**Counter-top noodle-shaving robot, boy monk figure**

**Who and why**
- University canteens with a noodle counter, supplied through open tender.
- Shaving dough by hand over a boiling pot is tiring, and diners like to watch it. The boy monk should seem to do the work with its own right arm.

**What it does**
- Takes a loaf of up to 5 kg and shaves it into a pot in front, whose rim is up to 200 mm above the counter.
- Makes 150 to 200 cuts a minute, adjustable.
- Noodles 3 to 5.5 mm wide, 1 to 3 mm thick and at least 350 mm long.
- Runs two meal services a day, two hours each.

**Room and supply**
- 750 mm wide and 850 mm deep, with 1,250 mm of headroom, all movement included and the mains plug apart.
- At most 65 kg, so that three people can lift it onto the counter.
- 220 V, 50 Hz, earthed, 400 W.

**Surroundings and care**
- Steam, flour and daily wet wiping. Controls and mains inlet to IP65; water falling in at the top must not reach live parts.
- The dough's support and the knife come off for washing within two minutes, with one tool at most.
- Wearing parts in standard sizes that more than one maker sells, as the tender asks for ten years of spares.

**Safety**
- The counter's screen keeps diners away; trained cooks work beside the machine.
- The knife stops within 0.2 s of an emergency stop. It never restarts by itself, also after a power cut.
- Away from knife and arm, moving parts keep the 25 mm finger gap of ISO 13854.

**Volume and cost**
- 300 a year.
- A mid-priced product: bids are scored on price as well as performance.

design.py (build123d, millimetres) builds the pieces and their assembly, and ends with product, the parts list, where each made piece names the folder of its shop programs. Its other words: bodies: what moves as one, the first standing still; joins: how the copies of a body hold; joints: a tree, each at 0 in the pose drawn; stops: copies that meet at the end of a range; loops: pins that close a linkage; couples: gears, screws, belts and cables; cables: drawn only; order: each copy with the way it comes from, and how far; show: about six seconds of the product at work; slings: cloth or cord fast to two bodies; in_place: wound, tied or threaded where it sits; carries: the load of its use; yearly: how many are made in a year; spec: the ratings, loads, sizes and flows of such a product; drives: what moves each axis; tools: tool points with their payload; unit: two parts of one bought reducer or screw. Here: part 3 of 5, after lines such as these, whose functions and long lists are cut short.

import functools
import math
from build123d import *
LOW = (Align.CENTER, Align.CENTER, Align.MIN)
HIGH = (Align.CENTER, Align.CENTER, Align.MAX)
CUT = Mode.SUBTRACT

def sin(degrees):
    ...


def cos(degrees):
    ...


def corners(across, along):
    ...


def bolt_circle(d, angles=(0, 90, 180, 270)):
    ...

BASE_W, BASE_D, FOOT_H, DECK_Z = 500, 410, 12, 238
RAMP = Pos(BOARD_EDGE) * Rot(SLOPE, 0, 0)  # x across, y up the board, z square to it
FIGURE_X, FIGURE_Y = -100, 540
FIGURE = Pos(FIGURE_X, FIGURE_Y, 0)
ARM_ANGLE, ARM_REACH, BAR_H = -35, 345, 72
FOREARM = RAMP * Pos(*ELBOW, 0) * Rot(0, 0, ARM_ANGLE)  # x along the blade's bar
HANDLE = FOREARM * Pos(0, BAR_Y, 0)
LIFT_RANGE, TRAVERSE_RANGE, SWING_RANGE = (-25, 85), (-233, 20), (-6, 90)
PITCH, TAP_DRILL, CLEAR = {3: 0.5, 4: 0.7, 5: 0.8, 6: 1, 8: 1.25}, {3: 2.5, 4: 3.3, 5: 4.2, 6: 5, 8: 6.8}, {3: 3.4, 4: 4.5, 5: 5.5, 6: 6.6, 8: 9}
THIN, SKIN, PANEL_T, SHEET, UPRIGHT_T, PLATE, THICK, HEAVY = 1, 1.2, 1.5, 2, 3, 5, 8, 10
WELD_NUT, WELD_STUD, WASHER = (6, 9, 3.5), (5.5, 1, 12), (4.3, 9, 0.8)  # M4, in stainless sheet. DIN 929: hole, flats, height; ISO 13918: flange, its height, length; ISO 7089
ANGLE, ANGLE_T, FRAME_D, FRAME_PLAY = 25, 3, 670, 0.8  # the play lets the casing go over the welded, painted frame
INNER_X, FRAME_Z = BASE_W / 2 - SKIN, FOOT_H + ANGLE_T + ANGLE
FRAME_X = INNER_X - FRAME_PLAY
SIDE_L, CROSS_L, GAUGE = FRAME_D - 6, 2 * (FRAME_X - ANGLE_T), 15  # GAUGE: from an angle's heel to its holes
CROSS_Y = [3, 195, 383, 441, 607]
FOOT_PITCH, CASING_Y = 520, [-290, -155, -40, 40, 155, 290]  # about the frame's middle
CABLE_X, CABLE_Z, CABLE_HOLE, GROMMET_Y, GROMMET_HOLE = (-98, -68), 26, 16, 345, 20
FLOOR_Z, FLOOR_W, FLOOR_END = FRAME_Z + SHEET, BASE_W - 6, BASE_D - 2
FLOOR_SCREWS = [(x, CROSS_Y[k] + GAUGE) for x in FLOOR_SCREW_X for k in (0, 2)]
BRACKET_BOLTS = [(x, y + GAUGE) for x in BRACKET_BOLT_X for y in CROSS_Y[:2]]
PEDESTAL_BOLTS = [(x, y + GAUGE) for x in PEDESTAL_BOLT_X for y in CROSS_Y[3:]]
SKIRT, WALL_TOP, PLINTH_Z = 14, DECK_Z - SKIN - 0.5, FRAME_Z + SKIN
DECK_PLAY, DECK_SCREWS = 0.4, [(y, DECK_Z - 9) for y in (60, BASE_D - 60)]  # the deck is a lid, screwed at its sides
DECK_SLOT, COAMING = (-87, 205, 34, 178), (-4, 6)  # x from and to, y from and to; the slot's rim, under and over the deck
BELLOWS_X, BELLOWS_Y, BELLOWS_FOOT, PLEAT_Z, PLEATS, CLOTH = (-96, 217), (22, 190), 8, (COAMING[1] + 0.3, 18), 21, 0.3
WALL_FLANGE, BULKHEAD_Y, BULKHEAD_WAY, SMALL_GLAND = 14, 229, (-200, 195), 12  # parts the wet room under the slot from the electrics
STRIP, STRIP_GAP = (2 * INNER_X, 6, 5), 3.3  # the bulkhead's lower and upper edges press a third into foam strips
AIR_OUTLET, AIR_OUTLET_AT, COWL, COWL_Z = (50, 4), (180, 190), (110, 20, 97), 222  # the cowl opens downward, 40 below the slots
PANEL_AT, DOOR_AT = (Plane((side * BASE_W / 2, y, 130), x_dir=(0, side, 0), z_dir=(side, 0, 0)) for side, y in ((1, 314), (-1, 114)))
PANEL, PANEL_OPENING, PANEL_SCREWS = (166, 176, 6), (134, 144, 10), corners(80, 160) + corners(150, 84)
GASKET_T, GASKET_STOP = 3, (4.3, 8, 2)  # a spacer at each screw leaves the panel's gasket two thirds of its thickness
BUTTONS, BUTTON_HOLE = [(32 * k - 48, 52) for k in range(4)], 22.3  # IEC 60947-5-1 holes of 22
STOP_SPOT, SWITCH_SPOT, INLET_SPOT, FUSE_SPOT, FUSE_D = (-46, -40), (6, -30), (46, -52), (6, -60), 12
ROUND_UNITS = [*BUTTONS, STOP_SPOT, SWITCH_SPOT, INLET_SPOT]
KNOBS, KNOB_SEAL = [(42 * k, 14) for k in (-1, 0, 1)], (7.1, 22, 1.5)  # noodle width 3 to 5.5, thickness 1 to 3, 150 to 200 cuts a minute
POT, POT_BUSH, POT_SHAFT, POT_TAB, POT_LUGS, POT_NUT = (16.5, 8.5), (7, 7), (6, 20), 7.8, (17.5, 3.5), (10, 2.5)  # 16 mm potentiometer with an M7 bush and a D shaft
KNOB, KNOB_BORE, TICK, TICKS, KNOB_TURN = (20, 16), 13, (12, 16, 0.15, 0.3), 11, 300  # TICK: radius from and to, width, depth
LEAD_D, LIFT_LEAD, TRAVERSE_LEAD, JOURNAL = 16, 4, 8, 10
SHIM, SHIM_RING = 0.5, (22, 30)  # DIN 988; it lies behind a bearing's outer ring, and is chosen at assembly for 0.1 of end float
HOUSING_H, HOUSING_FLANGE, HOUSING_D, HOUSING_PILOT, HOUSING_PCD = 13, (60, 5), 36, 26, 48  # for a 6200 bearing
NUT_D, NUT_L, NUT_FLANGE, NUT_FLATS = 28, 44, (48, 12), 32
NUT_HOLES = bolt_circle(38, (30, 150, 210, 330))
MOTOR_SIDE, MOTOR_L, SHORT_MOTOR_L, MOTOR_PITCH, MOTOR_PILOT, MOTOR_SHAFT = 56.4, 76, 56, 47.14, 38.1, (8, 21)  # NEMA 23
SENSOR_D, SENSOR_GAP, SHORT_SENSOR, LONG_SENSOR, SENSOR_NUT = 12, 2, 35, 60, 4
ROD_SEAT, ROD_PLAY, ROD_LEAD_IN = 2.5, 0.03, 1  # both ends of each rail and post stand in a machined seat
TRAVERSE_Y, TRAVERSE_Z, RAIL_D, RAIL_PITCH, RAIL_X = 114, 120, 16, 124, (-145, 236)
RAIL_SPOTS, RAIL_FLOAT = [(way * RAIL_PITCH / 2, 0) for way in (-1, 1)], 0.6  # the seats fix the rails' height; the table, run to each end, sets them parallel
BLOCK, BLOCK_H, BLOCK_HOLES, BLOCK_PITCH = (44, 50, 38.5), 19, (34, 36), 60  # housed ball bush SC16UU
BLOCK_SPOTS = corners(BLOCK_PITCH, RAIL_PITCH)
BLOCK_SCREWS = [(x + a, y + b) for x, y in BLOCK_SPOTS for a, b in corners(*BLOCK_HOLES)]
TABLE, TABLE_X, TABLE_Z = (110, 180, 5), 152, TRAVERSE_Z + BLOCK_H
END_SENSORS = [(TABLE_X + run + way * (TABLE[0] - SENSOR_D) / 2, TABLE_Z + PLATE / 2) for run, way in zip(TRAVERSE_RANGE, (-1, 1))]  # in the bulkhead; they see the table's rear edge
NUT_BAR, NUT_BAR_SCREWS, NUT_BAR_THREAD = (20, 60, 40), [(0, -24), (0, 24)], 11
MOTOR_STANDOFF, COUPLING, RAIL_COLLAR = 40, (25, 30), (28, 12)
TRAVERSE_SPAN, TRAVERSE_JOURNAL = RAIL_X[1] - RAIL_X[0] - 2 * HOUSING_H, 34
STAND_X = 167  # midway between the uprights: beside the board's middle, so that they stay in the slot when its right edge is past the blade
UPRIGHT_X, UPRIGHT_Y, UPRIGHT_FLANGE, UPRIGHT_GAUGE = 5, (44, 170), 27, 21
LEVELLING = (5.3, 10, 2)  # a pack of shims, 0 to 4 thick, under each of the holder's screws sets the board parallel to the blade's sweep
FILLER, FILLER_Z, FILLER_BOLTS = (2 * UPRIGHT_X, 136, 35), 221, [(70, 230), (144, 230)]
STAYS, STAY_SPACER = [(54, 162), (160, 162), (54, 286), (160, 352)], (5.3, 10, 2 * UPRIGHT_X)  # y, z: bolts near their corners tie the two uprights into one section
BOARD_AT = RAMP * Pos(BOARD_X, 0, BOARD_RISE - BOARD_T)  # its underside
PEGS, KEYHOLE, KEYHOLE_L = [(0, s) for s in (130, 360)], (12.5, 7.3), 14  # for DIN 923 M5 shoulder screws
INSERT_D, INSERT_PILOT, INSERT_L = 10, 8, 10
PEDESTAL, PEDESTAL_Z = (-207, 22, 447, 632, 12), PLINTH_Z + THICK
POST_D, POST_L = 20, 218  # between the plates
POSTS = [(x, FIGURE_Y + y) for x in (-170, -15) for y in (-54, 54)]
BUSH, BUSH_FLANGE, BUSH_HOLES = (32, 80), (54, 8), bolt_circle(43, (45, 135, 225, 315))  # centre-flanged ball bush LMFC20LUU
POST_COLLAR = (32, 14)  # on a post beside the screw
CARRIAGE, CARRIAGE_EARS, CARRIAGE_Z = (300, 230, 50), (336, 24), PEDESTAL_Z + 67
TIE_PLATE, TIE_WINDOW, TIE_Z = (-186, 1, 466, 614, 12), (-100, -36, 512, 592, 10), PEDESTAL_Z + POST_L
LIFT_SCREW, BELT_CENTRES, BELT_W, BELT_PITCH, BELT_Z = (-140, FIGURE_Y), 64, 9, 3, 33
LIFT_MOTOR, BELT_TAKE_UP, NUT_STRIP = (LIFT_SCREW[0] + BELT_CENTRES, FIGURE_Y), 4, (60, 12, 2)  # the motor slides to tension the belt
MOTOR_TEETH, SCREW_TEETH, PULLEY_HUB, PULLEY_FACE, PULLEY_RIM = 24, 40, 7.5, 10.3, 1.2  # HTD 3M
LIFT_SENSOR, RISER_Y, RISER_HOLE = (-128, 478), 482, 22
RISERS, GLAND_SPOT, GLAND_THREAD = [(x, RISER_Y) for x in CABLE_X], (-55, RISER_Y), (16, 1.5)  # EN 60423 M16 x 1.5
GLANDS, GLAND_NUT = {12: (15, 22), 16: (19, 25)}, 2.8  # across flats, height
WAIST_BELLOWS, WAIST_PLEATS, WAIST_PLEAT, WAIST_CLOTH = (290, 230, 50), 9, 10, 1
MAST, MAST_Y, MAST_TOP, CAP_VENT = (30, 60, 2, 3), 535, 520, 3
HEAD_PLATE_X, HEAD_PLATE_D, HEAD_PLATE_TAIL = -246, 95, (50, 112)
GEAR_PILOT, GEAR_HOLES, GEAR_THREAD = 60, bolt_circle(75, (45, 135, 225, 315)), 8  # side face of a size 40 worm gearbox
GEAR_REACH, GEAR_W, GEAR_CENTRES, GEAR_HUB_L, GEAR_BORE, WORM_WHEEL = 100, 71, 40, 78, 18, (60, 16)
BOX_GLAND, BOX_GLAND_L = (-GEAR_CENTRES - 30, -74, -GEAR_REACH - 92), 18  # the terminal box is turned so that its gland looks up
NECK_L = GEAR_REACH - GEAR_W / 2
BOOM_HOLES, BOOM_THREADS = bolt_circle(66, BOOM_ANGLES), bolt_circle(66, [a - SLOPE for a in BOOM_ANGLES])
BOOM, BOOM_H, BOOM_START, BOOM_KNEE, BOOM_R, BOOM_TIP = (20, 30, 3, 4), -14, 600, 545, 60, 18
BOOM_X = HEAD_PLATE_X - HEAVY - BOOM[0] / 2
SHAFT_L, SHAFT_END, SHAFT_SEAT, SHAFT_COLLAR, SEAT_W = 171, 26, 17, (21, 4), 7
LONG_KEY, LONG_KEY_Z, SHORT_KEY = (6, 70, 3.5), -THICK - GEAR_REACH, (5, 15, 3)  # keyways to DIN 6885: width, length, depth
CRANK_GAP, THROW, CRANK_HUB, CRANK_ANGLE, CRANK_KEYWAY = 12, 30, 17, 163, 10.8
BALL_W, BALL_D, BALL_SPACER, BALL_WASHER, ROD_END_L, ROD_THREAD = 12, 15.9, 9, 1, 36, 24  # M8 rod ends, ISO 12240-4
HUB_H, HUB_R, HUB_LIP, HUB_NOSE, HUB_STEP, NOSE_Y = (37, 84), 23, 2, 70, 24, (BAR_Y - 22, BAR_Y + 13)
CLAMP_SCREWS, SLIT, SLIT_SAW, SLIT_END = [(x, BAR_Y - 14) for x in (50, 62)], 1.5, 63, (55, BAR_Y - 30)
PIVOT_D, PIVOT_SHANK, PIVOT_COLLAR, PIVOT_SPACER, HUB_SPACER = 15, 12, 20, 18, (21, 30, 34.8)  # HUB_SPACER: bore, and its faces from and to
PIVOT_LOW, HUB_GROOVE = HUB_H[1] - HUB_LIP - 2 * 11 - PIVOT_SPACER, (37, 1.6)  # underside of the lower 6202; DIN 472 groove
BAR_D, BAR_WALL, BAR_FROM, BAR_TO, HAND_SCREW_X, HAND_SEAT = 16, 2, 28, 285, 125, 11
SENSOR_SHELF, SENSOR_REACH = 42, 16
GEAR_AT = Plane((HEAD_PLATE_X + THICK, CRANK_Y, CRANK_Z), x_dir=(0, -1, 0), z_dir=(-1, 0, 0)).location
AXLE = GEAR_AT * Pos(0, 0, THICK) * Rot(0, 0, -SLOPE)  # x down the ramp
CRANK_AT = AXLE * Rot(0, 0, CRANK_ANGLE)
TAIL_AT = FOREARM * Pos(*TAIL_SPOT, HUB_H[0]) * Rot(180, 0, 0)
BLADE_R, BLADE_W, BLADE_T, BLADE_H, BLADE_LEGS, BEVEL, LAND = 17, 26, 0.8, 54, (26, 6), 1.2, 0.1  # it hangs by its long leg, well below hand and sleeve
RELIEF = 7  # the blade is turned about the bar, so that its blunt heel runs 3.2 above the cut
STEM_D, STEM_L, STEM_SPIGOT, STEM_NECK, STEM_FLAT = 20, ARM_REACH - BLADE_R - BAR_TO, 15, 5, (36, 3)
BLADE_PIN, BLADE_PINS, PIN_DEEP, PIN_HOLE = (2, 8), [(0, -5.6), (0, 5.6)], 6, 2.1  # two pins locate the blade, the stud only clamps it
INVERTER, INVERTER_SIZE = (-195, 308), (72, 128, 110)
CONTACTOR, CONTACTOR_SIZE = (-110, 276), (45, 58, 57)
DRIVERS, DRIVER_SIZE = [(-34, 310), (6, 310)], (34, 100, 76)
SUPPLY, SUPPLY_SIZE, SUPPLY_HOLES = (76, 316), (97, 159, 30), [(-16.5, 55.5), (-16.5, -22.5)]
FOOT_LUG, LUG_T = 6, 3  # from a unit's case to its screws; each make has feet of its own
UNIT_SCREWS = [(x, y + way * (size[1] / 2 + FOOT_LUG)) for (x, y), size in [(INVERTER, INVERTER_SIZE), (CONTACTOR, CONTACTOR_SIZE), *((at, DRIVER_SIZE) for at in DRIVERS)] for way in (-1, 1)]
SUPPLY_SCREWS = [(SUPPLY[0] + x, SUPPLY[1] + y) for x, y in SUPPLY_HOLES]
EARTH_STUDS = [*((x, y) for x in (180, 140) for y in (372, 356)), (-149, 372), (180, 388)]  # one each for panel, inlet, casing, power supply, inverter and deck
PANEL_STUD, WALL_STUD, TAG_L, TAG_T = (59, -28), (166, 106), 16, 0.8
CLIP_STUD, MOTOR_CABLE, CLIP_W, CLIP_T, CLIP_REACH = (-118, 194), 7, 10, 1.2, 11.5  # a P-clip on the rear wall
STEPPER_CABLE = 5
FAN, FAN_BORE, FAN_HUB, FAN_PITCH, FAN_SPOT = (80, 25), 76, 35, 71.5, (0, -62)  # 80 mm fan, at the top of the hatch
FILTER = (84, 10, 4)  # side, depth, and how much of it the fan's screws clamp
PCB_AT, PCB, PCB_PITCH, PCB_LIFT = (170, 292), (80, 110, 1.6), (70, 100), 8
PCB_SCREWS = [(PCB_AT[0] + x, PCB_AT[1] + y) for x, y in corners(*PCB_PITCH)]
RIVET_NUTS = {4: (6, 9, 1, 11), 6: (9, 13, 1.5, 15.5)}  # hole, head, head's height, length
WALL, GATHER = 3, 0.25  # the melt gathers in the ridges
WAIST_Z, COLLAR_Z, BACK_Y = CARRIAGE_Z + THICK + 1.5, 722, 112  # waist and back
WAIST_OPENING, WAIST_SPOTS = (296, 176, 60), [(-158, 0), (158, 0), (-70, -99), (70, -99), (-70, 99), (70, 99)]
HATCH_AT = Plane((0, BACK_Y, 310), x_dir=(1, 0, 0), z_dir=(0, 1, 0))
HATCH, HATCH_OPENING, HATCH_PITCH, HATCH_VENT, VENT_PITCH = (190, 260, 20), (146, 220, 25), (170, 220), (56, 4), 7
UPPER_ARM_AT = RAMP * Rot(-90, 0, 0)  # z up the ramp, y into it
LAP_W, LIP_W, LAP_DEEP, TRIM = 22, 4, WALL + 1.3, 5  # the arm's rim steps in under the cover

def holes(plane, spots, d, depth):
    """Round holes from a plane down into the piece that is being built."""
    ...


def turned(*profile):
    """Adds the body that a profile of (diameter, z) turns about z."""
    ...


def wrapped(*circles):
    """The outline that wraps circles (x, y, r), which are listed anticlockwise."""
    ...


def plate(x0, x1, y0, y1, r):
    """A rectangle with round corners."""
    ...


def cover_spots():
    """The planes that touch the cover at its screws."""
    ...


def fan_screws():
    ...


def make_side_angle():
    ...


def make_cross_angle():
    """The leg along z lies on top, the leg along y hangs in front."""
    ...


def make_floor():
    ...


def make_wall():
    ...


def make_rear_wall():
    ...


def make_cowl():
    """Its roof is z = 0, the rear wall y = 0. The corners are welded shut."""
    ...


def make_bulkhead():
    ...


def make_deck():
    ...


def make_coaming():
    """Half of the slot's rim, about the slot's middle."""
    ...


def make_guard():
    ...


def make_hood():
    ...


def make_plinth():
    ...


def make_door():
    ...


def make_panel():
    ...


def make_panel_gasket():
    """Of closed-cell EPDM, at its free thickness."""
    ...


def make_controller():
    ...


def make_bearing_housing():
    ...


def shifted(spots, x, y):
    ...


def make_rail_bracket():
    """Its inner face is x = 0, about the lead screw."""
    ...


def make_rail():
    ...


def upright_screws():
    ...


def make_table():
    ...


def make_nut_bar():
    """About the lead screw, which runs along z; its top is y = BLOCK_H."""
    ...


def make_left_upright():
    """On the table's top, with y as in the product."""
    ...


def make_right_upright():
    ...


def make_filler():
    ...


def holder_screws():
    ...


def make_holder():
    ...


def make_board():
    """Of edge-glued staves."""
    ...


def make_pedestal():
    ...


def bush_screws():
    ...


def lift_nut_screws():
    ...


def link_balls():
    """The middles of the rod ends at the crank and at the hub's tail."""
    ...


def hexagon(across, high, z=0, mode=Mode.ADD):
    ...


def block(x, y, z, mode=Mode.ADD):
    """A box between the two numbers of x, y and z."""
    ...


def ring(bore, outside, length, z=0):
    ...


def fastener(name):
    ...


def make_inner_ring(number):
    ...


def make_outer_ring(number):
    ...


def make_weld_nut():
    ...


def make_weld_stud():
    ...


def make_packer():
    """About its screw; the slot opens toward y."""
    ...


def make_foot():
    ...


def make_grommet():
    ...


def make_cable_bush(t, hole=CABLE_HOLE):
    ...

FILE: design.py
def make_gland(d, cable):
    across, high = GLANDS[d]
    with BuildPart() as gland:
        turned((0, -8), (d, -8), (d, 0), (0.8 * across, 1), (0.8 * across, high - 6), (across - 0.4, high - 6), (0.8 * across, high), (0, high))
        hexagon(across, 3.5)
        hexagon(across, high - 11.5, 5.5)
        Hole(cable / 2)
    return gland.part


def make_cable_clip():
    """About its screw; the cable runs along y."""
    r = MOTOR_CABLE / 2 + CLIP_T
    with BuildPart() as clip:
        with BuildSketch(Plane.XZ):
            with Locations((-CLIP_REACH, 0)):
                Rectangle(CLIP_REACH + CLIP_W / 2, 2 * CLIP_T, align=Align.MIN)
            with Locations((-CLIP_REACH, r)):
                Circle(r)
                Circle(MOTOR_CABLE / 2, mode=CUT)
        extrude(amount=CLIP_W / 2, both=True)
        Hole(2.2)
    return clip.part


def make_circlip():
    with BuildPart() as clip:
        with BuildSketch():
            with Locations((0, 0.4)):
                Circle(9)
            add(plate(-5, 5, -10.6, -5, 1.5))
            Circle(14.3 / 2, mode=CUT)
            Rectangle(3.3, 12, align=(Align.CENTER, Align.MAX), mode=CUT)
        extrude(amount=1)
        holes(Plane.XY.offset(1), [(-3.3, -8.7), (3.3, -8.7)], 1.7, 1)
    return clip.part


def make_bore_clip():
    with BuildPart() as clip:
        with BuildSketch():
            Circle(HUB_GROOVE[0] / 2)
            with Locations((0, -0.8)):
                Circle(15.9, mode=CUT)
            add(plate(-7.5, 7.5, -16.5, -11.6, 1.5))
            Rectangle(6, 20, align=(Align.CENTER, Align.MAX), mode=CUT)
        extrude(amount=1.5)
        holes(Plane.XY.offset(1.5), [(-5.2, -14.6), (5.2, -14.6)], 2.5, 1.5)
    return clip.part


def make_key(key):
    with BuildPart() as part:
        with BuildSketch():
            SlotOverall(key[1], key[0])
        extrude(amount=key[0])
    return part.part


def make_collar(bore, size):
    with BuildPart() as collar:
        add(ring(bore + 0.04, *size))
        holes(Plane((size[0] / 2, 0, size[1] / 2), z_dir=(1, 0, 0)), [(0, 0)], 6, size[0] / 2)
    return collar.part


def make_rail_block():
    """Its seat is z = 0, the rail runs along x below it."""
    long, wide, high = BLOCK
    with BuildPart() as bush:
        with BuildSketch(Plane.YZ):
            Polygon((-wide / 2, 0), (-wide / 2, 6 - high), (-14, 6 - high), (-9, -high), (9, -high), (14, 6 - high), (wide / 2, 6 - high), (wide / 2, 0), align=None)
            with Locations((0, -BLOCK_H)):
                Circle(RAIL_D / 2 + 0.02, mode=CUT)
        extrude(amount=long / 2, both=True)
        holes(Plane.XY, corners(*BLOCK_HOLES), 5, 12)
    return bush.part


def make_post_bush():
    (d, long), (flange, t), bore = BUSH, BUSH_FLANGE, POST_D + 0.04
    with BuildPart() as bush:
        turned((bore, (t - long) / 2), (d, (t - long) / 2), (d, 0), (flange, 0), (flange, t), (d, t), (d, (t + long) / 2), (bore, (t + long) / 2))
        holes(Plane.XY.offset(t), BUSH_HOLES, CLEAR[5], t)
        holes(Plane.XY.offset(t), BUSH_HOLES, 9, 5)
    return bush.part


def make_lead_screw(between, journal):
    """z = 0 at the shoulder of its driven end, whose journal has a flat toward x."""
    seat, free = JOURNAL + 0.01, JOURNAL - 0.02  # k6 under the bearings
    with BuildPart() as screw:
        turned((0, -journal), (JOURNAL - 1, -journal), (free, 0.5 - journal), (free, -10), (seat, -9.5), (seat, 0), (LEAD_D, 0), (LEAD_D, between - SHIM), (seat, between - SHIM), (seat, between + 9.5),
               (JOURNAL - 1, between + 10), (0, between + 10))
        block((JOURNAL / 2 - 0.5, JOURNAL), (-5, 5), (-journal, 13 - journal), CUT)
    return screw.part


def make_lead_nut():
    """The flange stands on z = 0, the body lies below it."""
    flange, t = NUT_FLANGE
    with BuildPart() as nut:
        turned((LEAD_D + 0.1, t - NUT_L), (NUT_D, t - NUT_L), (NUT_D, 0), (flange, 0), (flange, t), (LEAD_D + 0.1, t))
        Box(flange + 2, NUT_FLATS, 2 * NUT_L, mode=Mode.INTERSECT)
        holes(Plane.XY.offset(t), NUT_HOLES, CLEAR[5], t)
    return nut.part


def make_stepper(length):
    """Its lead leaves toward -y."""
    with BuildPart() as motor:
        with BuildSketch():
            Rectangle(MOTOR_SIDE, MOTOR_SIDE)
            chamfer(vertices(), 2)
        extrude(amount=-length)
        Cylinder(MOTOR_PILOT / 2, 1.6, align=LOW)
        block((-7, 7), (-MOTOR_SIDE / 2 - 4, 0), (2 - length, 12 - length))
        with Locations(*((1.1 * x, 1.1 * y, -5) for x, y in corners(MOTOR_PITCH, MOTOR_PITCH))):
            Box(14.4, 14.4, length, align=HIGH, mode=CUT)
        holes(Plane.XY, corners(MOTOR_PITCH, MOTOR_PITCH), 5.1, 5)
        holes(Plane.XY.offset(2), [(0, 0)], MOTOR_SHAFT[0] + 0.1, length - 14)
    return motor.part


def make_stepper_shaft(length):
    (d, long), inside = MOTOR_SHAFT, length - 16.1
    with BuildPart() as shaft:
        add(ring(0, d, long + inside, -inside))
        block((d / 2 - 0.5, d), (-d, d), (long - 17, long), CUT)
    return shaft.part


def make_coupling():
    d, long = COUPLING
    with BuildPart() as coupling:
        turned((MOTOR_SHAFT[0] + 0.03, 0), (d, 0), (d, 11), (d - 3, 11), (d - 3, long - 11), (d, long - 11), (d, long), (JOURNAL + 0.03, long), (JOURNAL + 0.03, long / 2), (MOTOR_SHAFT[0] + 0.03, long / 2))
        holes(Plane.YZ.offset(d / 2), [(0, 6), (0, long - 6)], 4, d / 2)
    return coupling.part


def pitch_radius(teeth):
    return teeth * BELT_PITCH / 2 / math.pi


def belt_line():
    """The point (x, y) of each of the belt's teeth, about the screw's pulley, with the motor's pulley toward x."""
    big, small = pitch_radius(SCREW_TEETH), pitch_radius(MOTOR_TEETH)
    leave = math.degrees(math.acos((big - small) / BELT_CENTRES))
    arcs, run = (math.radians(180 - leave) * big, math.radians(leave) * small), BELT_CENTRES * sin(leave)
    half = sum(arcs) + run

    def point(s, inward):
        if s <= arcs[0]:
            angle, x, r, on = 180 - math.degrees(s / big), 0, big, 0
        elif s <= arcs[0] + run:
            angle, x, r, on = leave, 0, big, s - arcs[0]
        else:
            angle, x, r, on = math.degrees((half - s) / small), BELT_CENTRES, small, 0
        return x + (r - inward) * cos(angle) + on * sin(angle), (r - inward) * sin(angle) - on * cos(angle)
    count = round(2 * half / BELT_PITCH)
    return [(x, way * y) for k in range(count // 2 + 1) for x, y in [point(2 * half * k / count, 0.6)] for way in ((1, -1) if k else (1,))]


def make_belt():
    loop = lambda out: wrapped((0, 0, pitch_radius(SCREW_TEETH) + out), (BELT_CENTRES, 0, pitch_radius(MOTOR_TEETH) + out))
    with BuildPart() as belt:
        with BuildSketch():
            add(loop(0.8))
            add(loop(-0.38), mode=CUT)
            with Locations(*belt_line()):
                Circle(0.9)
        extrude(amount=BELT_W / 2, both=True)
    return belt.part


def make_pulley(teeth, bore, hub):
    """About the middle of its teeth; the hub lies below, with its set screw toward x."""
    r, rim = pitch_radius(teeth) - 0.38, PULLEY_FACE / 2 + PULLEY_RIM
    with BuildPart() as pulley:
        with BuildSketch():
            Circle(r)
            with PolarLocations(r - 0.22, teeth, 180 / teeth * (teeth == MOTOR_TEETH)):
                Circle(1.05, mode=CUT)
        extrude(amount=PULLEY_FACE / 2, both=True)
        with Locations((0, 0, -rim), (0, 0, PULLEY_FACE / 2)):
            Cylinder(r + 2, PULLEY_RIM, align=LOW)
        add(ring(0, hub, PULLEY_HUB, -rim - PULLEY_HUB))
        Hole(bore / 2 + 0.015)
        holes(Plane.YZ.offset(hub / 2), [(0, -rim - PULLEY_HUB / 2)], 4, hub / 2)
    return pulley.part


def make_sensor(length):
    """Its face is z = 0, its lead leaves at -z."""
    return ring(0, SENSOR_D, length, -length)


def make_thin_nut(d, across, high):
    with BuildPart() as nut:
        hexagon(across, high)
        Hole(d / 2)
    return nut.part


def make_gearmotor():
    """Its side face is z = -NECK_L; the worm stands at -x, the motor hangs at -y."""
    middle, side = -GEAR_REACH, -NECK_L
    upright = Plane((-GEAR_CENTRES, 0, middle), x_dir=(1, 0, 0), z_dir=(0, -1, 0))
    with BuildPart() as motor:
        turned((0, 54), (50, 54), (50, 50), (0, 50))
        turned((0, 50), (50, 50), (50, 62), (90, 62), (90, 80), (108, 86), (108, 205), (122, 205), (122, 246), (104, 260), (0, 260))
        with BuildSketch(Plane.XY.offset(90)):  # fins
            with PolarLocations(56, 24):
                Rectangle(10, 2.5)
        extrude(amount=113)
    with BuildPart() as unit:
        turned((0, side + 2.5), (GEAR_PILOT - 0.04, side + 2.5), (GEAR_PILOT - 0.04, side), (92, side), (92, side - GEAR_W), (0, side - GEAR_W))
        block((-GEAR_CENTRES - 31.5, 0), (-50, 50), (side - GEAR_W, side))
        add(upright * motor.part)
        block((-GEAR_CENTRES - 40, -GEAR_CENTRES + 40), (-172, -92), (middle - 104, middle - 45))  # terminal box
        add(Plane(BOX_GLAND, z_dir=(0, -1, 0)) * ring(0, GLANDS[16][0], BOX_GLAND_L))  # its gland
        holes(Plane.XY.offset(3), [(0, 0)], 30.2, 200)
        with Locations((0, 0, middle)):
            Cylinder(WORM_WHEEL[0] / 2 + 0.5, WORM_WHEEL[1] + 0.1, mode=CUT)
        holes(Plane.XY.offset(side), GEAR_HOLES, 6, GEAR_THREAD)
        holes(-Plane.XY.offset(side - GEAR_W), GEAR_HOLES, 6, GEAR_THREAD)
    return unit.part


def make_gear_output():
    with BuildPart() as output:
        add(ring(GEAR_BORE, 30, GEAR_HUB_L, -GEAR_HUB_L / 2))
        add(ring(GEAR_BORE, *WORM_WHEEL, -WORM_WHEEL[1] / 2))
        block((-GEAR_BORE / 2 - 2.8, 0), (-LONG_KEY[0] / 2 - 0.02, LONG_KEY[0] / 2 + 0.02), (-GEAR_HUB_L, GEAR_HUB_L), CUT)
    return output.part


def make_rod_end():
    """The ball's bore runs along z, the shank along x."""
    with BuildPart() as shank:
        turned((0, 9), (9, 9), (12.5, 15), (12.5, ROD_END_L), (0, ROD_END_L))
        hexagon(14, 5, ROD_END_L - 5)
        holes(Plane.XY.offset(ROD_END_L), [(0, 0)], 8, 16)
    with BuildPart() as end:
        Cylinder(11, 9)
        add(Plane.YZ * shank.part)
        Sphere(BALL_D / 2 + 0.03, mode=CUT)
    return end.part


def make_rod_end_ball():
    with BuildPart() as ball:
        Sphere(BALL_D / 2)
        Box(BALL_D + 1, BALL_D + 1, BALL_W, mode=Mode.INTERSECT)
        Hole(4)
    return ball.part


def make_wood_insert():
    with BuildPart() as insert:
        add(ring(5, INSERT_D, INSERT_L, -INSERT_L))
        hexagon(5.1, -2, 0, CUT)
    return insert.part


def make_peg():
    with BuildPart() as peg:
        turned((0, -7), (5, -7), (5, 0), (7, 0), (7, SHEET + 0.5), (11, SHEET + 0.5), (11, SHEET + 3.2), (0, SHEET + 3.2))
        block((-6, 6), (-0.6, 0.6), (SHEET + 1.9, SHEET + 4), CUT)
    return peg.part


def make_slot_bellows(length):
    """Its fixed end, with a foot to glue on the deck, is at x = 0; its other end goes on the upright. The pleats ride over the coaming and drain outside it."""
    step, (low, top) = (length - 2 * SHEET) / PLEATS / 2, PLEAT_Z
    rise = CLOTH * math.hypot(step, top - low) / step
    zigzag = [(SHEET + step * k, low if k % 2 else top - rise) for k in range(2 * PLEATS + 1)]
    half = (BELLOWS_Y[1] - BELLOWS_Y[0]) / 2
    with BuildPart() as bellows:
        with BuildSketch(Plane.XZ):
            Polygon(*zigzag, *((x, z + rise) for x, z in zigzag[::-1]), align=None)
        extrude(amount=half, both=True)
        block((0, SHEET), (-half, half), (0, top))
        block((0, BELLOWS_FOOT), (-half, half), (0, 0.2))
        block((length - SHEET, length), (-half, half), PLEAT_Z)
    return bellows.part


def make_waist_bellows():
    (wide, deep, r), high = WAIST_BELLOWS, CARRIAGE_Z - PLINTH_Z
    outline = lambda inset: plate(inset - wide / 2, wide / 2 - inset, inset - deep / 2, deep / 2 - inset, r - inset)
    with BuildPart() as bellows:
        for inset, mode in ((0, Mode.ADD), (WAIST_CLOTH, CUT)):
            loft([Pos(0, 0, 1 + (high - 2) * k / WAIST_PLEATS / 2) * outline(inset + WAIST_PLEAT * (k % 2)) for k in range(2 * WAIST_PLEATS + 1)], ruled=True, mode=mode)
        for z in (0, high - 1):  # cuffs
            extrude(Pos(0, 0, z) * (outline(-1) - outline(5)), 1)
    return bellows.part


def make_button(head, rise):
    """The panel's face is z = 0."""
    with BuildPart() as button:
        turned((0, -30), (18, -30), (18, -20), (22, -20), (22, 0), (28, 0), (28, 3), (20, 3), (20, rise - 9 * (head > 22)), (head, rise - 9 * (head > 22)), (head, rise + 1), (0.7 * head, rise + 3), (0, rise + 3))
    return button.part


def make_potentiometer():
    """The panel's back is z = 0."""
    (d, deep), (bush, bush_l), (shaft, long), (reach, behind) = POT, POT_BUSH, POT_SHAFT, POT_LUGS
    with BuildPart() as pot:
        turned((0, -deep), (d, -deep), (d, 0), (bush, 0), (bush, bush_l), (shaft, bush_l), (shaft, long - 0.5), (shaft - 1, long), (0, long))
        block((-shaft, shaft), (shaft / 4, shaft), (long / 2, long), CUT)
        block((POT_TAB - 0.45, POT_TAB + 0.45), (-1.2, 1.2), (-0.5, 1.4))
        block((-7, 7), (-reach, 0), (-behind - 1, 1 - behind))
    return pot.part


def make_knob():
    """z = 0 at the shaft's end."""
    (d, high), shaft, low = KNOB, POT_SHAFT[0], -KNOB_BORE
    with BuildPart() as knob:
        turned((0, low + 3), (d - 4, low + 3), (d - 4, low), (d, low), (d, low + high - 1), (d - 2, low + high), (0, low + high))
        with BuildSketch():
            Circle(shaft / 2 - 0.01)
            with Locations((0, shaft / 4)):
                Rectangle(shaft, shaft, align=(Align.CENTER, Align.MIN), mode=CUT)
        extrude(amount=low, mode=CUT)
        with Locations((0, 0, low + 3)), PolarLocations(d / 2 + 0.4, 20, 9):  # flutes
            Cylinder(1.1, high, align=LOW, mode=CUT)
        block((-0.6, 0.6), (2, d / 2), (low + high - 0.4, low + high), CUT)  # pointer
    return knob.part


def make_fan():
    """Its intake is z = 0."""
    side, deep = FAN
    with BuildPart() as fan:
        with BuildSketch():
            RectangleRounded(side, side, 4)
            Circle(FAN_BORE / 2, mode=CUT)
        extrude(amount=-deep)
        with Locations((0, 0, -deep)):
            Cylinder(FAN_HUB / 2, deep - 3, align=LOW)
            with PolarLocations(0, 2, 0, 180):  # struts
                Box(side - 1, 4, 3, align=LOW)
        with Locations((0, 0, -deep / 2)), PolarLocations(26, 7):  # blades
            Box(20, 18, 1.2, rotation=(40, 0, 0))
        holes(Plane.XY, corners(FAN_PITCH, FAN_PITCH), 4.3, deep)
    return fan.part


def make_fan_filter():
    """It stands on the hatch at z = 0, and is drawn with its foam in."""
    side, deep, foot = FILTER
    with BuildPart() as guard:
        with BuildSketch():
            RectangleRounded(side, side, 4)
        extrude(amount=deep)
        with BuildSketch(Plane.XY.offset(deep)), GridLocations(0, 8, 1, 8):
            SlotOverall(60, 4)
        extrude(amount=-2, mode=CUT)
        holes(Plane.XY.offset(deep), corners(FAN_PITCH, FAN_PITCH), CLEAR[4], deep)
        holes(Plane.XY.offset(deep), corners(FAN_PITCH, FAN_PITCH), 9, deep - foot)
    return guard.part


def make_inlet():
    """The panel's face is z = 0; the plug's ring screws onto its collar."""
    with BuildPart() as inlet:
        turned((0, -22), (18, -22), (18, -14), (22, -14), (22, 0), (28, 0), (28, 3), (24, 3), (24, 14), (19, 14), (19, 0), (0, 0))
        with PolarLocations(5, 3, 270):  # pins
            Cylinder(1.25, 10, align=LOW)
        block((-1, 1), (8, 10), (0, 14))  # key
    return inlet.part


def make_main_switch():
    with BuildPart() as switch:
        add(make_button(18, 4))
        extrude(plate(-3, 3, -10, 10, 2), 20)  # grip
    return switch.part


def make_fuse_holder():
    with BuildPart() as holder:
        turned((0, -30), (10, -30), (10, -12), (FUSE_D, -12), (FUSE_D, 0), (16, 0), (16, 3), (14, 3), (14, 10), (12, 11), (0, 11))
        block((-0.6, 0.6), (-5, 5), (9.5, 11), CUT)
    return holder.part


def lugs(wide, long):
    block((-wide / 2, wide / 2), (-long / 2 - 2 * FOOT_LUG, long / 2 + 2 * FOOT_LUG), (0, LUG_T))
    holes(Plane.XY.offset(LUG_T), [(0, way * (long / 2 + FOOT_LUG)) for way in (-1, 1)], CLEAR[4], LUG_T)


def make_inverter():
    wide, long, high = INVERTER_SIZE
    with BuildPart() as inverter:
        Box(wide, long, high, align=LOW)
        block((-wide, wide), (long / 2 - 30, long), (60, high), CUT)  # terminal ledge
        block((-26, 26), (-56, 16), (high - 2, high), CUT)  # keypad
        with Locations((0, 0, LUG_T)), GridLocations(8, 0, 8, 1):  # heat sink
            Box(5, long, 30, align=LOW, mode=CUT)
        lugs(wide, long)
    return inverter.part


def make_driver():
    wide, long, high = DRIVER_SIZE
    with BuildPart() as driver:
        Box(wide, long, high, align=LOW)
        with Locations((-wide / 2, 0, 10)), GridLocations(0, 9, 1, 10):  # heat sink
            Box(16, 6, high, align=LOW, mode=CUT)
        lugs(wide, long)
    return driver.part


def make_contactor():
    wide, long, high = CONTACTOR_SIZE
    with BuildPart() as contactor:
        Box(wide, long, high, align=LOW)
        block((-wide / 2, wide / 2), (-10, 10), (high, high + 8))
        lugs(wide, long)
    return contactor.part


def make_supply():
    wide, long, high = SUPPLY_SIZE
    with BuildPart() as supply:
        Box(wide, long, high, align=LOW)
        block((-wide, wide), (long / 2 - 15, long), (18, high), CUT)  # terminal ledge
        holes(Plane.XY.offset(4), SUPPLY_HOLES, 3, 4)
    return supply.part


def make_earth_tag():
    with BuildPart() as tag:
        add(ring(4.3, 8, TAG_T))
        block((3, TAG_L), (-2, 2), (0, TAG_T))
        block((8, TAG_L), (-2, 2), (0, 4))
    return tag.part


# ---- Where the copies go; a fastener's z points the way it comes from
def on(plane, spots, lift=0):
    return [plane.location * Pos(x, y, lift) for x, y in spots]


def level(z, way=1):
    """A level plane with x and y as in the product, for what comes from above (1) or below (-1)."""
    return lambda spots: [Pos(x, y, z) * Rot(90 - 90 * way, 0, 0) for x, y in spots]


def radial(at, r, z):
    return at * Pos(r, 0, z) * Rot(0, 90, 0)


def rod_end_at(ball, toward, bolt):
    way = (toward - ball).normalized()
    return Plane(ball, x_dir=way, z_dir=bolt - way * bolt.dot(way)).location


FLIP, NORMAL, UPHILL = Rot(180, 0, 0), Plane(RAMP).z_dir, Plane(RAMP).y_dir
FEET = [(side * (FRAME_X - GAUGE), (FRAME_D + way * FOOT_PITCH) / 2) for side in (-1, 1) for way in (-1, 1)]
BRACKETS = [Pos(x, TRAVERSE_Y, TRAVERSE_Z) * Rot(0, 0, turn) for x, turn in zip(RAIL_X, (0, 180))]
BRACKET_FACES = [at * Plane.YZ.location for at in BRACKETS]  # z points inward
SCREW_AT = BRACKETS[0] * Plane((0, 0, 0), x_dir=(0, 0, 1), z_dir=(1, 0, 0)).location  # the flats face up
MOTOR_X = -PLATE - MOTOR_STANDOFF
TRAVERSE_MOTOR_AT = BRACKET_FACES[0] * Pos(0, 0, MOTOR_X) * Rot(0, 0, 90)
COUPLING_AT = SCREW_AT * Pos(0, 0, MOTOR_X + 8)
TABLE_AT = Pos(TABLE_X, TRAVERSE_Y, TABLE_Z)
NUT_BAR_AT = Pos(TABLE_X + NUT_BAR[0] / 2, TRAVERSE_Y, TRAVERSE_Z) * Plane.YZ.location
TABLE_ENDS = [TABLE_X + run + way * (BLOCK_PITCH + BLOCK[0]) / 2 for run, way in zip(TRAVERSE_RANGE, (-1, 1))]
RAIL_COLLARS = [Pos(x, TRAVERSE_Y - RAIL_PITCH / 2, TRAVERSE_Z) * Plane((0, 0, 0), x_dir=(0, 0, 1), z_dir=(way, 0, 0)).location for x, way in zip(TABLE_ENDS, (-1, 1))]
POST_COLLARS = [Pos(*POSTS[1], z) * Rot(0, 0, 90) for z in (PEDESTAL_Z, TIE_Z - POST_COLLAR[1])]
HOUSINGS = [*BRACKET_FACES, Pos(*LIFT_SCREW, PEDESTAL_Z), Pos(*LIFT_SCREW, TIE_Z) * FLIP]
LIFT_SCREW_AT = Pos(*LIFT_SCREW, PEDESTAL_Z + HOUSING_H) * Rot(0, 0, 90)
LIFT_MOTOR_AT, CARRIAGE_TOP = Pos(*LIFT_MOTOR, PEDESTAL_Z) * FLIP * Rot(0, 0, 180), CARRIAGE_Z + THICK
MAST_X, BOOM_AT = HEAD_PLATE_X + THICK + MAST[0] / 2, RAMP * Pos(BOOM_X, BOOM_START, BOOM_H)
PULLEYS = [Pos(*LIFT_SCREW, BELT_Z) * Rot(0, 0, 90), Pos(*LIFT_MOTOR, BELT_Z) * FLIP * Rot(0, 0, 180)]
PULLEY_SCREW_Z = -PULLEY_FACE / 2 - PULLEY_RIM - PULLEY_HUB / 2
GEAR_SIDE = GEAR_AT * Pos(0, 0, -GEAR_REACH - GEAR_W / 2)
SENSOR_SEATS = [  # the face of the plate that a sensor looks away from, the plate's thickness, and how far the sensor stands out
    *((at, THIN, BULKHEAD_Y - THIN - TRAVERSE_Y - TABLE[1] / 2 - SENSOR_GAP) for at in on(Plane.XZ, END_SENSORS, THIN - BULKHEAD_Y)),
    (GEAR_SIDE * Pos(SHEET - SENSOR_SHELF, 0, -SENSOR_REACH) * Rot(0, 90, 0), SHEET, SENSOR_SHELF - SHEET - GEAR_BORE / 2 - SENSOR_GAP),
    (Pos(*LIFT_SENSOR, PEDESTAL_Z), THICK, CARRIAGE_TOP - 8 + LIFT_RANGE[0] - SENSOR_GAP - PEDESTAL_Z),
    (Pos(*LIFT_SENSOR, TIE_Z) * FLIP, PLATE, TIE_Z - CARRIAGE_TOP - 8 - LIFT_RANGE[1] - SENSOR_GAP)]
SENSORS = [at * Pos(0, 0, out) for at, _, out in SENSOR_SEATS]
HATCH_ON, PANEL_BACK, PANEL_ON = Plane(FIGURE * HATCH_AT.location), PANEL_AT.offset(GASKET_STOP[2]), PANEL_AT.offset(GASKET_STOP[2] + PANEL_T)
PIVOT_BEARINGS = [FOREARM * Pos(0, 0, HUB_H[1] - HUB_LIP - 11 - k * (11 + PIVOT_SPACER)) for k in (0, 1)]
BOLT_SEATS = [CRANK_AT * Pos(THROW, 0, CRANK_GAP + HEAVY), TAIL_AT]
CRANK_BALL, TAIL_BALL = link_balls()
ROD_ENDS = [rod_end_at(CRANK_BALL, TAIL_BALL, Vector(-1, 0, 0)), rod_end_at(TAIL_BALL, CRANK_BALL, NORMAL)]
LINK_AT = Plane((CRANK_BALL + TAIL_BALL) / 2, z_dir=TAIL_BALL - CRANK_BALL).location
TILTED = HANDLE * Pos(0, 0, BAR_H) * Rot(RELIEF, 0, 0)
STEM_AT = TILTED * Pos(BAR_TO, 0, 0) * Rot(0, 90, 0)
BLADE_AT = TILTED * Pos(ARM_REACH, 0, BLADE_H - BAR_H) * Rot(90, 0, 0)
CUTTING_POINT = (BLADE_AT * Pos(0, -BLADE_R, BLADE_W / 2)).position
CASING_SCREWS, LID_SCREWS = ([Pos(side * BASE_W / 2, y, z) * Rot(0, 90 * side, 0) for side in (-1, 1) for y, z in spots]  # on the wall's outer face
                             for spots in ([(FRAME_D / 2 + y, FOOT_H + GAUGE) for y in CASING_Y], DECK_SCREWS))
CLINCHED = [  # the piece, and the places of its self-clinching nuts M4
    *((f"Side angle-{k + 1}", [at * Pos(0, 0, -SKIN - FRAME_PLAY - ANGLE_T) * FLIP for at in CASING_SCREWS[k * len(CASING_Y):][:len(CASING_Y)]]) for k in (0, 1)),
    *((f"Cross angle-{2 * k + 1}", level(FRAME_Z - ANGLE_T, -1)(FLOOR_SCREWS[k::2])) for k in (0, 1)), ("Floor-1", level(FRAME_Z, -1)(UNIT_SCREWS))]
WELD_STUDS = [  # on the panel, the rear wall and the deck for their earth wires, and on the rear wall for the clip
    Plane(PANEL_BACK.from_local_coords(PANEL_STUD), x_dir=(0, 0, 1), z_dir=(-1, 0, 0)).location, Plane((WALL_STUD[0], BASE_D - SKIN, WALL_STUD[1]), x_dir=(0, 0, -1), z_dir=(0, -1, 0)).location,
    Pos(*EARTH_STUDS[5], DECK_Z - SKIN) * FLIP, Plane((CLIP_STUD[0], BASE_D - SKIN, CLIP_STUD[1]), x_dir=(0, 0, 1), z_dir=(0, -1, 0)).location]
*TAG_SEATS, CLIP_AT = [*level(FLOOR_Z)(EARTH_STUDS), *(at * Pos(0, 0, WELD_STUD[1] + WASHER[2]) for at in WELD_STUDS)]
HATCH_BACK = HATCH_ON.offset(RIVET_NUTS[4][2])
PLACES = {
    "Side angle": [Pos(side * FRAME_X, FRAME_D / 2, FOOT_H) * Rot(0, 0, 90 + 90 * side) for side in (-1, 1)],
    "Cross angle": [Pos(0, y, FRAME_Z) * Rot(-90, 0, 0) for y in CROSS_Y],
    "Foot": level(0)(FEET), "Foot lock nut": level(FOOT_H, -1)(FEET), "Foot nut": level(FOOT_H + ANGLE_T)(FEET),
    "Floor screw": level(FLOOR_Z)(FLOOR_SCREWS), "Grommet": level(FRAME_Z)([(x, GROMMET_Y) for x in CABLE_X]),
    "Frame bush": [Pos(x, y + ANGLE_T, CABLE_Z) * Rot(90, 0, 0) for y in CROSS_Y[2:4] for x in CABLE_X], "Tie bush": level(TIE_Z)(RISERS[:1]), "Riser bush": level(PLINTH_Z)(RISERS),
    "Bulkhead gland": on(Plane.XZ, [BULKHEAD_WAY], THIN - BULKHEAD_Y), "Gland nut": [at * FLIP for at in on(Plane.XZ, [BULKHEAD_WAY], -BULKHEAD_Y)],
    "Bulkhead strip": [at for z, way in ((FLOOR_Z, 1), (DECK_Z - SKIN, -1)) for at in level(z, way)([(0, BULKHEAD_Y - THIN / 2)])],
    "Coaming": [Pos(sum(DECK_SLOT[:2]) / 2, sum(DECK_SLOT[2:]) / 2, DECK_Z + COAMING[0]) * Rot(0, 0, turn) for turn in (0, 180)],
    "Weld nut": [at * Pos(0, 0, -SKIN) * FLIP for at in on(PANEL_AT, PANEL_SCREWS) + on(DOOR_AT, PANEL_SCREWS) + LID_SCREWS], "Deck screw": [at * Pos(0, 0, DECK_PLAY + SKIN) for at in LID_SCREWS],
    "Weld stud": WELD_STUDS, "Stud washer": [at * Pos(0, 0, WELD_STUD[1]) for at in WELD_STUDS], "Cable clip": [CLIP_AT], "Clip nut": [CLIP_AT * Pos(0, 0, 2 * CLIP_T)],
    "Casing packer": [Pos((at * Pos(0, 0, -SKIN - FRAME_PLAY / 2)).position) * Plane.YZ.location for at in CASING_SCREWS],
    "Casing screw": CASING_SCREWS, "Clinch nut": [at for _, nuts in CLINCHED for at in nuts], "Panel screw": on(PANEL_ON, PANEL_SCREWS) + on(DOOR_AT, PANEL_SCREWS, PANEL_T),
    "Gasket spacer": on(PANEL_AT, PANEL_SCREWS), "Fuse holder nut": [at * FLIP for at in on(PANEL_BACK, [FUSE_SPOT])],
    "Earth stud": level(FRAME_Z)(EARTH_STUDS), "Earth tag": TAG_SEATS, "Earth nut": [at * Pos(0, 0, TAG_T) for at in TAG_SEATS],
    "Potentiometer": on(PANEL_BACK, KNOBS), "Potentiometer washer": on(PANEL_ON, KNOBS), "Potentiometer nut": on(PANEL_ON, KNOBS, KNOB_SEAL[2]), "Knob": on(PANEL_BACK, KNOBS, POT_SHAFT[1]),
    "Feed button": on(PANEL_ON, BUTTONS[2:]), "Button nut": [at * FLIP for at in on(PANEL_BACK, ROUND_UNITS)],
    "Stepper driver": level(FLOOR_Z)(DRIVERS), "Unit screw": level(FLOOR_Z + LUG_T)(UNIT_SCREWS), "Supply screw": level(FRAME_Z, -1)(SUPPLY_SCREWS),
    "Controller standoff": level(FRAME_Z)(PCB_SCREWS), "Controller screw": level(FLOOR_Z + PCB_LIFT + PCB[2])(PCB_SCREWS),
    "Rail bracket": BRACKETS, "Bracket bolt": level(FLOOR_Z + PLATE)(BRACKET_BOLTS), "Frame nut": level(FRAME_Z - ANGLE_T, -1)(BRACKET_BOLTS + PEDESTAL_BOLTS),
    "Rail": on(Plane(BRACKET_FACES[0]), RAIL_SPOTS, -ROD_SEAT), "Rail screw": [spot * FLIP for at in BRACKET_FACES for spot in on(Plane(at), RAIL_SPOTS, -PLATE)],
    "Rail block": [TABLE_AT * Pos(*spot) for spot in BLOCK_SPOTS], "Block screw": on(Plane(TABLE_AT), BLOCK_SCREWS, PLATE), "Nut bar screw": on(Plane(TABLE_AT), NUT_BAR_SCREWS, PLATE),
    "Traverse nut screw": on(Plane(NUT_BAR_AT), NUT_HOLES, NUT_FLANGE[1]), "Upright screw": on(Plane(TABLE_AT), upright_screws(), PLATE + UPRIGHT_T),

    "Filler bolt": on(Plane.YZ, FILLER_BOLTS, STAND_X + UPRIGHT_X + UPRIGHT_T), "Filler nut": [at * FLIP for at in on(Plane.YZ, FILLER_BOLTS, STAND_X - UPRIGHT_X - UPRIGHT_T)],
    "Stay bolt": on(Plane.YZ, STAYS, STAND_X + UPRIGHT_X + UPRIGHT_T), "Stay nut": [at * FLIP for at in on(Plane.YZ, STAYS, STAND_X - UPRIGHT_X - UPRIGHT_T)],
    "Stay spacer": on(Plane.YZ, STAYS, STAND_X - UPRIGHT_X),
    "Holder screw": on(Plane(BOARD_AT), holder_screws()), "Levelling shim": on(Plane(BOARD_AT), holder_screws(), -SHEET - LEVELLING[2]),
    **dict.fromkeys(("Peg", "Wood insert"), [at * FLIP for at in on(Plane(BOARD_AT), PEGS)]),
    "Bearing housing": HOUSINGS, "Housing screw": [spot for at in HOUSINGS for spot in on(Plane(at), bolt_circle(HOUSING_PCD), HOUSING_FLANGE[1])],
    "Screw bearing": [at * Pos(0, 0, HOUSING_H - 9 + SHIM * (k % 2)) for k, at in enumerate(HOUSINGS)],
    "Motor spacer": on(Plane(BRACKET_FACES[0]), corners(MOTOR_PITCH, MOTOR_PITCH), MOTOR_X),
    "Traverse motor screw": [at * FLIP for at in on(Plane(BRACKET_FACES[0]), corners(MOTOR_PITCH, MOTOR_PITCH), MOTOR_X - 5)],
    "Coupling screw": [radial(COUPLING_AT, d / 2 - 0.5 + 8, z) for d, z in ((MOTOR_SHAFT[0], 6), (JOURNAL, COUPLING[1] - 6))],
    "Shim": [*(at * Pos(0, 0, HOUSING_H - 9) for at in HOUSINGS[1::2]), AXLE * Pos(0, 0, -SEAT_W - SHIM)],
    "Rail collar": RAIL_COLLARS, "Post collar": POST_COLLARS,
    "Collar screw": [radial(at, d / 2 + 8, size[1] / 2) for collars, d, size in ((RAIL_COLLARS, RAIL_D, RAIL_COLLAR), (POST_COLLARS, POST_D, POST_COLLAR)) for at in collars],
    "Short sensor": SENSORS[:3], "Long sensor": SENSORS[3:], "Sensor nut": [nut for at, t, _ in SENSOR_SEATS for nut in (at, at * Pos(0, 0, -t) * FLIP)],
    "Pedestal bolt": level(PEDESTAL_Z)(PEDESTAL_BOLTS), "Post": level(PEDESTAL_Z - ROD_SEAT)(POSTS), "Post screw": level(PLINTH_Z, -1)(POSTS) + level(TIE_Z + PLATE)(POSTS),
    "Post bush": level(CARRIAGE_TOP)(POSTS), "Bush screw": level(CARRIAGE_TOP + BUSH_FLANGE[1] - 5)(bush_screws()), "Lift nut screw": level(CARRIAGE_Z - NUT_FLANGE[1], -1)(lift_nut_screws()),
    "Lift motor screw": on(Plane(Pos(*LIFT_MOTOR, PEDESTAL_Z)), corners(MOTOR_PITCH, MOTOR_PITCH), 5),
    "Nut strip": level(PLINTH_Z, -1)([(LIFT_MOTOR[0], LIFT_MOTOR[1] + way * MOTOR_PITCH / 2) for way in (-1, 1)]),
    "Pulley screw": [radial(at, d / 2 - 0.5 + 4, PULLEY_SCREW_Z) for at, d in zip(PULLEYS, (JOURNAL, MOTOR_SHAFT[0]))],
    "Waist nut": level(WAIST_Z, -1)(shifted(WAIST_SPOTS, FIGURE_X, FIGURE_Y)), "Waist screw": level(CARRIAGE_Z, -1)(shifted(WAIST_SPOTS, FIGURE_X, FIGURE_Y)),
    "Hatch nut": on(HATCH_ON, corners(*HATCH_PITCH)), "Hatch screw": on(HATCH_ON, corners(*HATCH_PITCH), RIVET_NUTS[4][2] + WALL),
    "Fan screw": on(HATCH_BACK, fan_screws(), WALL + FILTER[2]), "Fan nut": [at * FLIP for at in on(HATCH_BACK, fan_screws(), -FAN[1])],
    "Cover nut": [UPPER_ARM_AT * spot.offset(0.15 - LAP_DEEP).location for spot in cover_spots()], "Cover screw": [UPPER_ARM_AT * spot.offset(0.02).location for spot in cover_spots()],
    "Gearbox screw": on(Plane(GEAR_AT), GEAR_HOLES, THICK), "Boom screw": on(Plane(AXLE), BOOM_HOLES, HEAVY),
    "Sensor bracket screw": [at * FLIP for at in on(Plane(GEAR_SIDE), GEAR_HOLES[1:3], -SHEET)],
    "Ball spacer": BOLT_SEATS, "Rod end ball": [at * Pos(0, 0, BALL_SPACER + BALL_W / 2) for at in BOLT_SEATS], "Ball washer": [at * Pos(0, 0, BALL_SPACER + BALL_W) for at in BOLT_SEATS],
    **{name: [at * Pos(0, 0, BALL_SPACER + BALL_W + BALL_WASHER)] for name, at in zip(("Crank bolt", "Tail bolt"), BOLT_SEATS)},
    "Rod end": ROD_ENDS, "Jam nut": [radial(at, ROD_END_L, 0) for at in ROD_ENDS],
    "Pivot bearing": PIVOT_BEARINGS, "Clamp screw": on(Plane(FOREARM), CLAMP_SCREWS, HUB_H[1]), "Blade pin": on(Plane(STEM_AT), BLADE_PINS, STEM_L - PIN_DEEP)}


if __name__ == "__main__":
    assembly = Compound(children=[
        *[at * make_side_angle() for at in PLACES["Side angle"]],  # Side angle
        *[at * make_cross_angle() for at in PLACES["Cross angle"]],  # Cross angle
        *[at * make_foot() for at in PLACES["Foot"]],  # Foot
        *[at * fastener("Foot lock nut") for at in PLACES["Foot lock nut"]],  # Foot lock nut
        *[at * fastener("Foot nut") for at in PLACES["Foot nut"]],  # Foot nut
        Pos(0, 0, FRAME_Z) * make_floor(),  # Floor-1
        *[at * fastener("Floor screw") for at in PLACES["Floor screw"]],  # Floor screw
        *[at * make_grommet() for at in PLACES["Grommet"]],  # Grommet
        *[at * make_cable_bush(ANGLE_T) for at in PLACES["Frame bush"]],  # Frame bush
        *[at * make_cable_bush(PLATE) for at in PLACES["Tie bush"]],  # Tie bush
        *[at * make_cable_bush(THICK, RISER_HOLE) for at in PLACES["Riser bush"]],  # Riser bush
        *[at * make_gland(SMALL_GLAND, STEPPER_CABLE) for at in PLACES["Bulkhead gland"]],  # Bulkhead gland
        *[at * make_thin_nut(SMALL_GLAND, GLANDS[SMALL_GLAND][0], GLAND_NUT) for at in PLACES["Gland nut"]],  # Gland nut
        *[at * Box(*STRIP, align=LOW) for at in PLACES["Bulkhead strip"]],  # Bulkhead strip
        Pos(*GLAND_SPOT, TIE_Z + PLATE) * make_gland(GLAND_THREAD[0], MOTOR_CABLE),  # Cable gland-1
        Pos(0, 0, 0) * make_wall(),  # Wall-1
        Pos(0, BASE_D, FLOOR_Z) * make_rear_wall(),  # Rear wall-1
        Pos(AIR_OUTLET_AT[0], BASE_D, COWL_Z) * make_cowl(),  # Cowl-1
        Pos(0, BULKHEAD_Y, FLOOR_Z) * make_bulkhead(),  # Bulkhead-1
        Pos(0, 0, DECK_Z) * make_deck(),  # Deck-1
        *[at * make_coaming() for at in PLACES["Coaming"]],  # Coaming
        *[at * fastener("Deck screw") for at in PLACES["Deck screw"]],  # Deck screw
        Pos(0, 0, DECK_Z) * make_guard(),  # Guard-1
        Pos(0, 0, DECK_Z) * make_hood(),  # Hood-1
        Pos(0, 0, PLINTH_Z) * make_plinth(),  # Plinth-1
        *[at * make_packer() for at in PLACES["Casing packer"]],  # Casing packer
        *[at * fastener("Casing screw") for at in PLACES["Casing screw"]],  # Casing screw
        PANEL_BACK.location * make_panel(),  # Panel-1
        PANEL_AT.location * make_panel_gasket(),  # Panel gasket-1
        *[at * ring(*GASKET_STOP) for at in PLACES["Gasket spacer"]],  # Gasket spacer
        DOOR_AT.location * make_door(),  # Door-1
        *[at * fastener("Clinch nut") for at in PLACES["Clinch nut"]],  # Clinch nut
        *[at * make_weld_nut() for at in PLACES["Weld nut"]],  # Weld nut
        *[at * fastener("Panel screw") for at in PLACES["Panel screw"]],  # Panel screw
        PANEL_ON.location * Pos(*BUTTONS[0]) * make_button(18, 4),  # Start button-1
        PANEL_ON.location * Pos(*BUTTONS[1]) * make_button(18, 4),  # Pause button-1
        *[at * make_button(18, 4) for at in PLACES["Feed button"]],  # Feed button
        PANEL_ON.location * Pos(*STOP_SPOT) * make_button(40, 24),  # Emergency stop-1
        *[at * make_thin_nut(22, 26, 3) for at in PLACES["Button nut"]],  # Button nut
        *[at * make_potentiometer() for at in PLACES["Potentiometer"]],  # Potentiometer
        *[at * ring(*KNOB_SEAL) for at in PLACES["Potentiometer washer"]],  # Potentiometer washer
        *[at * make_thin_nut(POT_BUSH[0], *POT_NUT) for at in PLACES["Potentiometer nut"]],  # Potentiometer nut
        *[at * make_knob() for at in PLACES["Knob"]],  # Knob
        PANEL_ON.location * Pos(*INLET_SPOT) * make_inlet(),  # Mains inlet-1
        PANEL_ON.location * Pos(*SWITCH_SPOT) * make_main_switch(),  # Main switch-1
        PANEL_ON.location * Pos(*FUSE_SPOT) * make_fuse_holder(),  # Fuse holder-1
        *[at * make_thin_nut(FUSE_D, 15, 2.5) for at in PLACES["Fuse holder nut"]],  # Fuse holder nut
        Pos(*INVERTER, FLOOR_Z) * make_inverter(),  # Inverter-1
        Pos(*CONTACTOR, FLOOR_Z) * make_contactor(),  # Contactor-1
        *[at * make_driver() for at in PLACES["Stepper driver"]],  # Stepper driver
        *[at * fastener("Unit screw") for at in PLACES["Unit screw"]],  # Unit screw
        Pos(*SUPPLY, FLOOR_Z) * make_supply(),  # Power supply-1
        *[at * fastener("Supply screw") for at in PLACES["Supply screw"]],  # Supply screw
        Pos(*PCB_AT, FLOOR_Z + PCB_LIFT) * make_controller(),  # Controller-1
        *[at * fastener("Controller standoff") for at in PLACES["Controller standoff"]],  # Controller standoff
        *[at * fastener("Controller screw") for at in PLACES["Controller screw"]],  # Controller screw
        *[at * fastener("Earth stud") for at in PLACES["Earth stud"]],  # Earth stud
        *[at * make_earth_tag() for at in PLACES["Earth tag"]],  # Earth tag
        *[at * fastener("Earth nut") for at in PLACES["Earth nut"]],  # Earth nut
        *[at * make_weld_stud() for at in PLACES["Weld stud"]],  # Weld stud
        *[at * ring(*WASHER) for at in PLACES["Stud washer"]],  # Stud washer
        *[at * make_cable_clip() for at in PLACES["Cable clip"]],  # Cable clip
        *[at * fastener("Clip nut") for at in PLACES["Clip nut"]],  # Clip nut
        *[at * make_rail_bracket() for at in PLACES["Rail bracket"]],  # Rail bracket
        *[at * fastener("Bracket bolt") for at in PLACES["Bracket bolt"]],  # Bracket bolt
        *[at * fastener("Frame nut") for at in PLACES["Frame nut"]],  # Frame nut
        *[at * make_rail() for at in PLACES["Rail"]],  # Rail
        *[at * fastener("Rail screw") for at in PLACES["Rail screw"]],  # Rail screw
        *[at * make_collar(RAIL_D, RAIL_COLLAR) for at in PLACES["Rail collar"]],  # Rail collar
        *[at * ring(SHIM_RING[0] + 0.1, SHIM_RING[1] - 0.1, SHIM) for at in PLACES["Shim"]],  # Shim
        *[at * make_bearing_housing() for at in PLACES["Bearing housing"]],  # Bearing housing
        *[at * fastener("Housing screw") for at in PLACES["Housing screw"]],  # Housing screw
        *[at * make_outer_ring(6200) for at in PLACES["Screw bearing"]],  # Screw bearing outer
        *[at * make_inner_ring(6200) for at in PLACES["Screw bearing"]],  # Screw bearing inner
        SCREW_AT * Pos(0, 0, HOUSING_H) * make_lead_screw(TRAVERSE_SPAN, TRAVERSE_JOURNAL),  # Traverse screw-1
        NUT_BAR_AT * make_lead_nut(),  # Traverse nut-1
        *[at * fastener("Traverse nut screw") for at in PLACES["Traverse nut screw"]],  # Traverse nut screw
        COUPLING_AT * make_coupling(),  # Coupling-1
        *[at * fastener("Coupling screw") for at in PLACES["Coupling screw"]],  # Coupling screw
        TRAVERSE_MOTOR_AT * make_stepper(SHORT_MOTOR_L),  # Short stepper-1
        SCREW_AT * Pos(0, 0, MOTOR_X) * make_stepper_shaft(SHORT_MOTOR_L),  # Short stepper shaft-1
        LIFT_MOTOR_AT * make_stepper(MOTOR_L),  # Stepper-1
        LIFT_MOTOR_AT * make_stepper_shaft(MOTOR_L),  # Stepper shaft-1
        *[at * ring(5.3, 10, MOTOR_STANDOFF) for at in PLACES["Motor spacer"]],  # Motor spacer
        *[at * fastener("Traverse motor screw") for at in PLACES["Traverse motor screw"]],  # Traverse motor screw
        TABLE_AT * make_table(),  # Table-1
        *[at * make_rail_block() for at in PLACES["Rail block"]],  # Rail block
        *[at * fastener("Block screw") for at in PLACES["Block screw"]],  # Block screw
        NUT_BAR_AT * make_nut_bar(),  # Nut bar-1
        *[at * fastener("Nut bar screw") for at in PLACES["Nut bar screw"]],  # Nut bar screw
        Pos(STAND_X, 0, TABLE_Z + PLATE) * make_left_upright(),  # Left upright-1
        Pos(STAND_X, 0, TABLE_Z + PLATE) * make_right_upright(),  # Right upright-1
        *[at * fastener("Upright screw") for at in PLACES["Upright screw"]],  # Upright screw
        Pos(STAND_X, sum(BELLOWS_Y) / 2, FILLER_Z + FILLER[2] / 2) * make_filler(),  # Filler-1
        *[at * fastener("Filler bolt") for at in PLACES["Filler bolt"]],  # Filler bolt
        *[at * fastener("Filler nut") for at in PLACES["Filler nut"]],  # Filler nut
        *[at * ring(*STAY_SPACER) for at in PLACES["Stay spacer"]],  # Stay spacer
        *[at * fastener("Stay bolt") for at in PLACES["Stay bolt"]],  # Stay bolt
        *[at * fastener("Stay nut") for at in PLACES["Stay nut"]],  # Stay nut
        Pos(BELLOWS_X[0], sum(BELLOWS_Y) / 2, DECK_Z) * make_slot_bellows(STAND_X - UPRIGHT_X - UPRIGHT_T - BELLOWS_X[0]),  # Open bellows-1
        Pos(BELLOWS_X[1], sum(BELLOWS_Y) / 2, DECK_Z) * Rot(0, 0, 180) * make_slot_bellows(BELLOWS_X[1] - STAND_X - UPRIGHT_X - UPRIGHT_T),  # Folded bellows-1
        BOARD_AT * make_holder(),  # Holder-1
        *[at * ring(*LEVELLING) for at in PLACES["Levelling shim"]],  # Levelling shim
        *[at * fastener("Holder screw") for at in PLACES["Holder screw"]],  # Holder screw
        BOARD_AT * make_board(),  # Dough board-1
        *[at * make_wood_insert() for at in PLACES["Wood insert"]],  # Wood insert
        *[at * make_peg() for at in PLACES["Peg"]],  # Peg
        Pos(0, 0, PLINTH_Z) * make_pedestal(),  # Pedestal-1
        *[at * fastener("Pedestal bolt") for at in PLACES["Pedestal bolt"]],  # Pedestal bolt
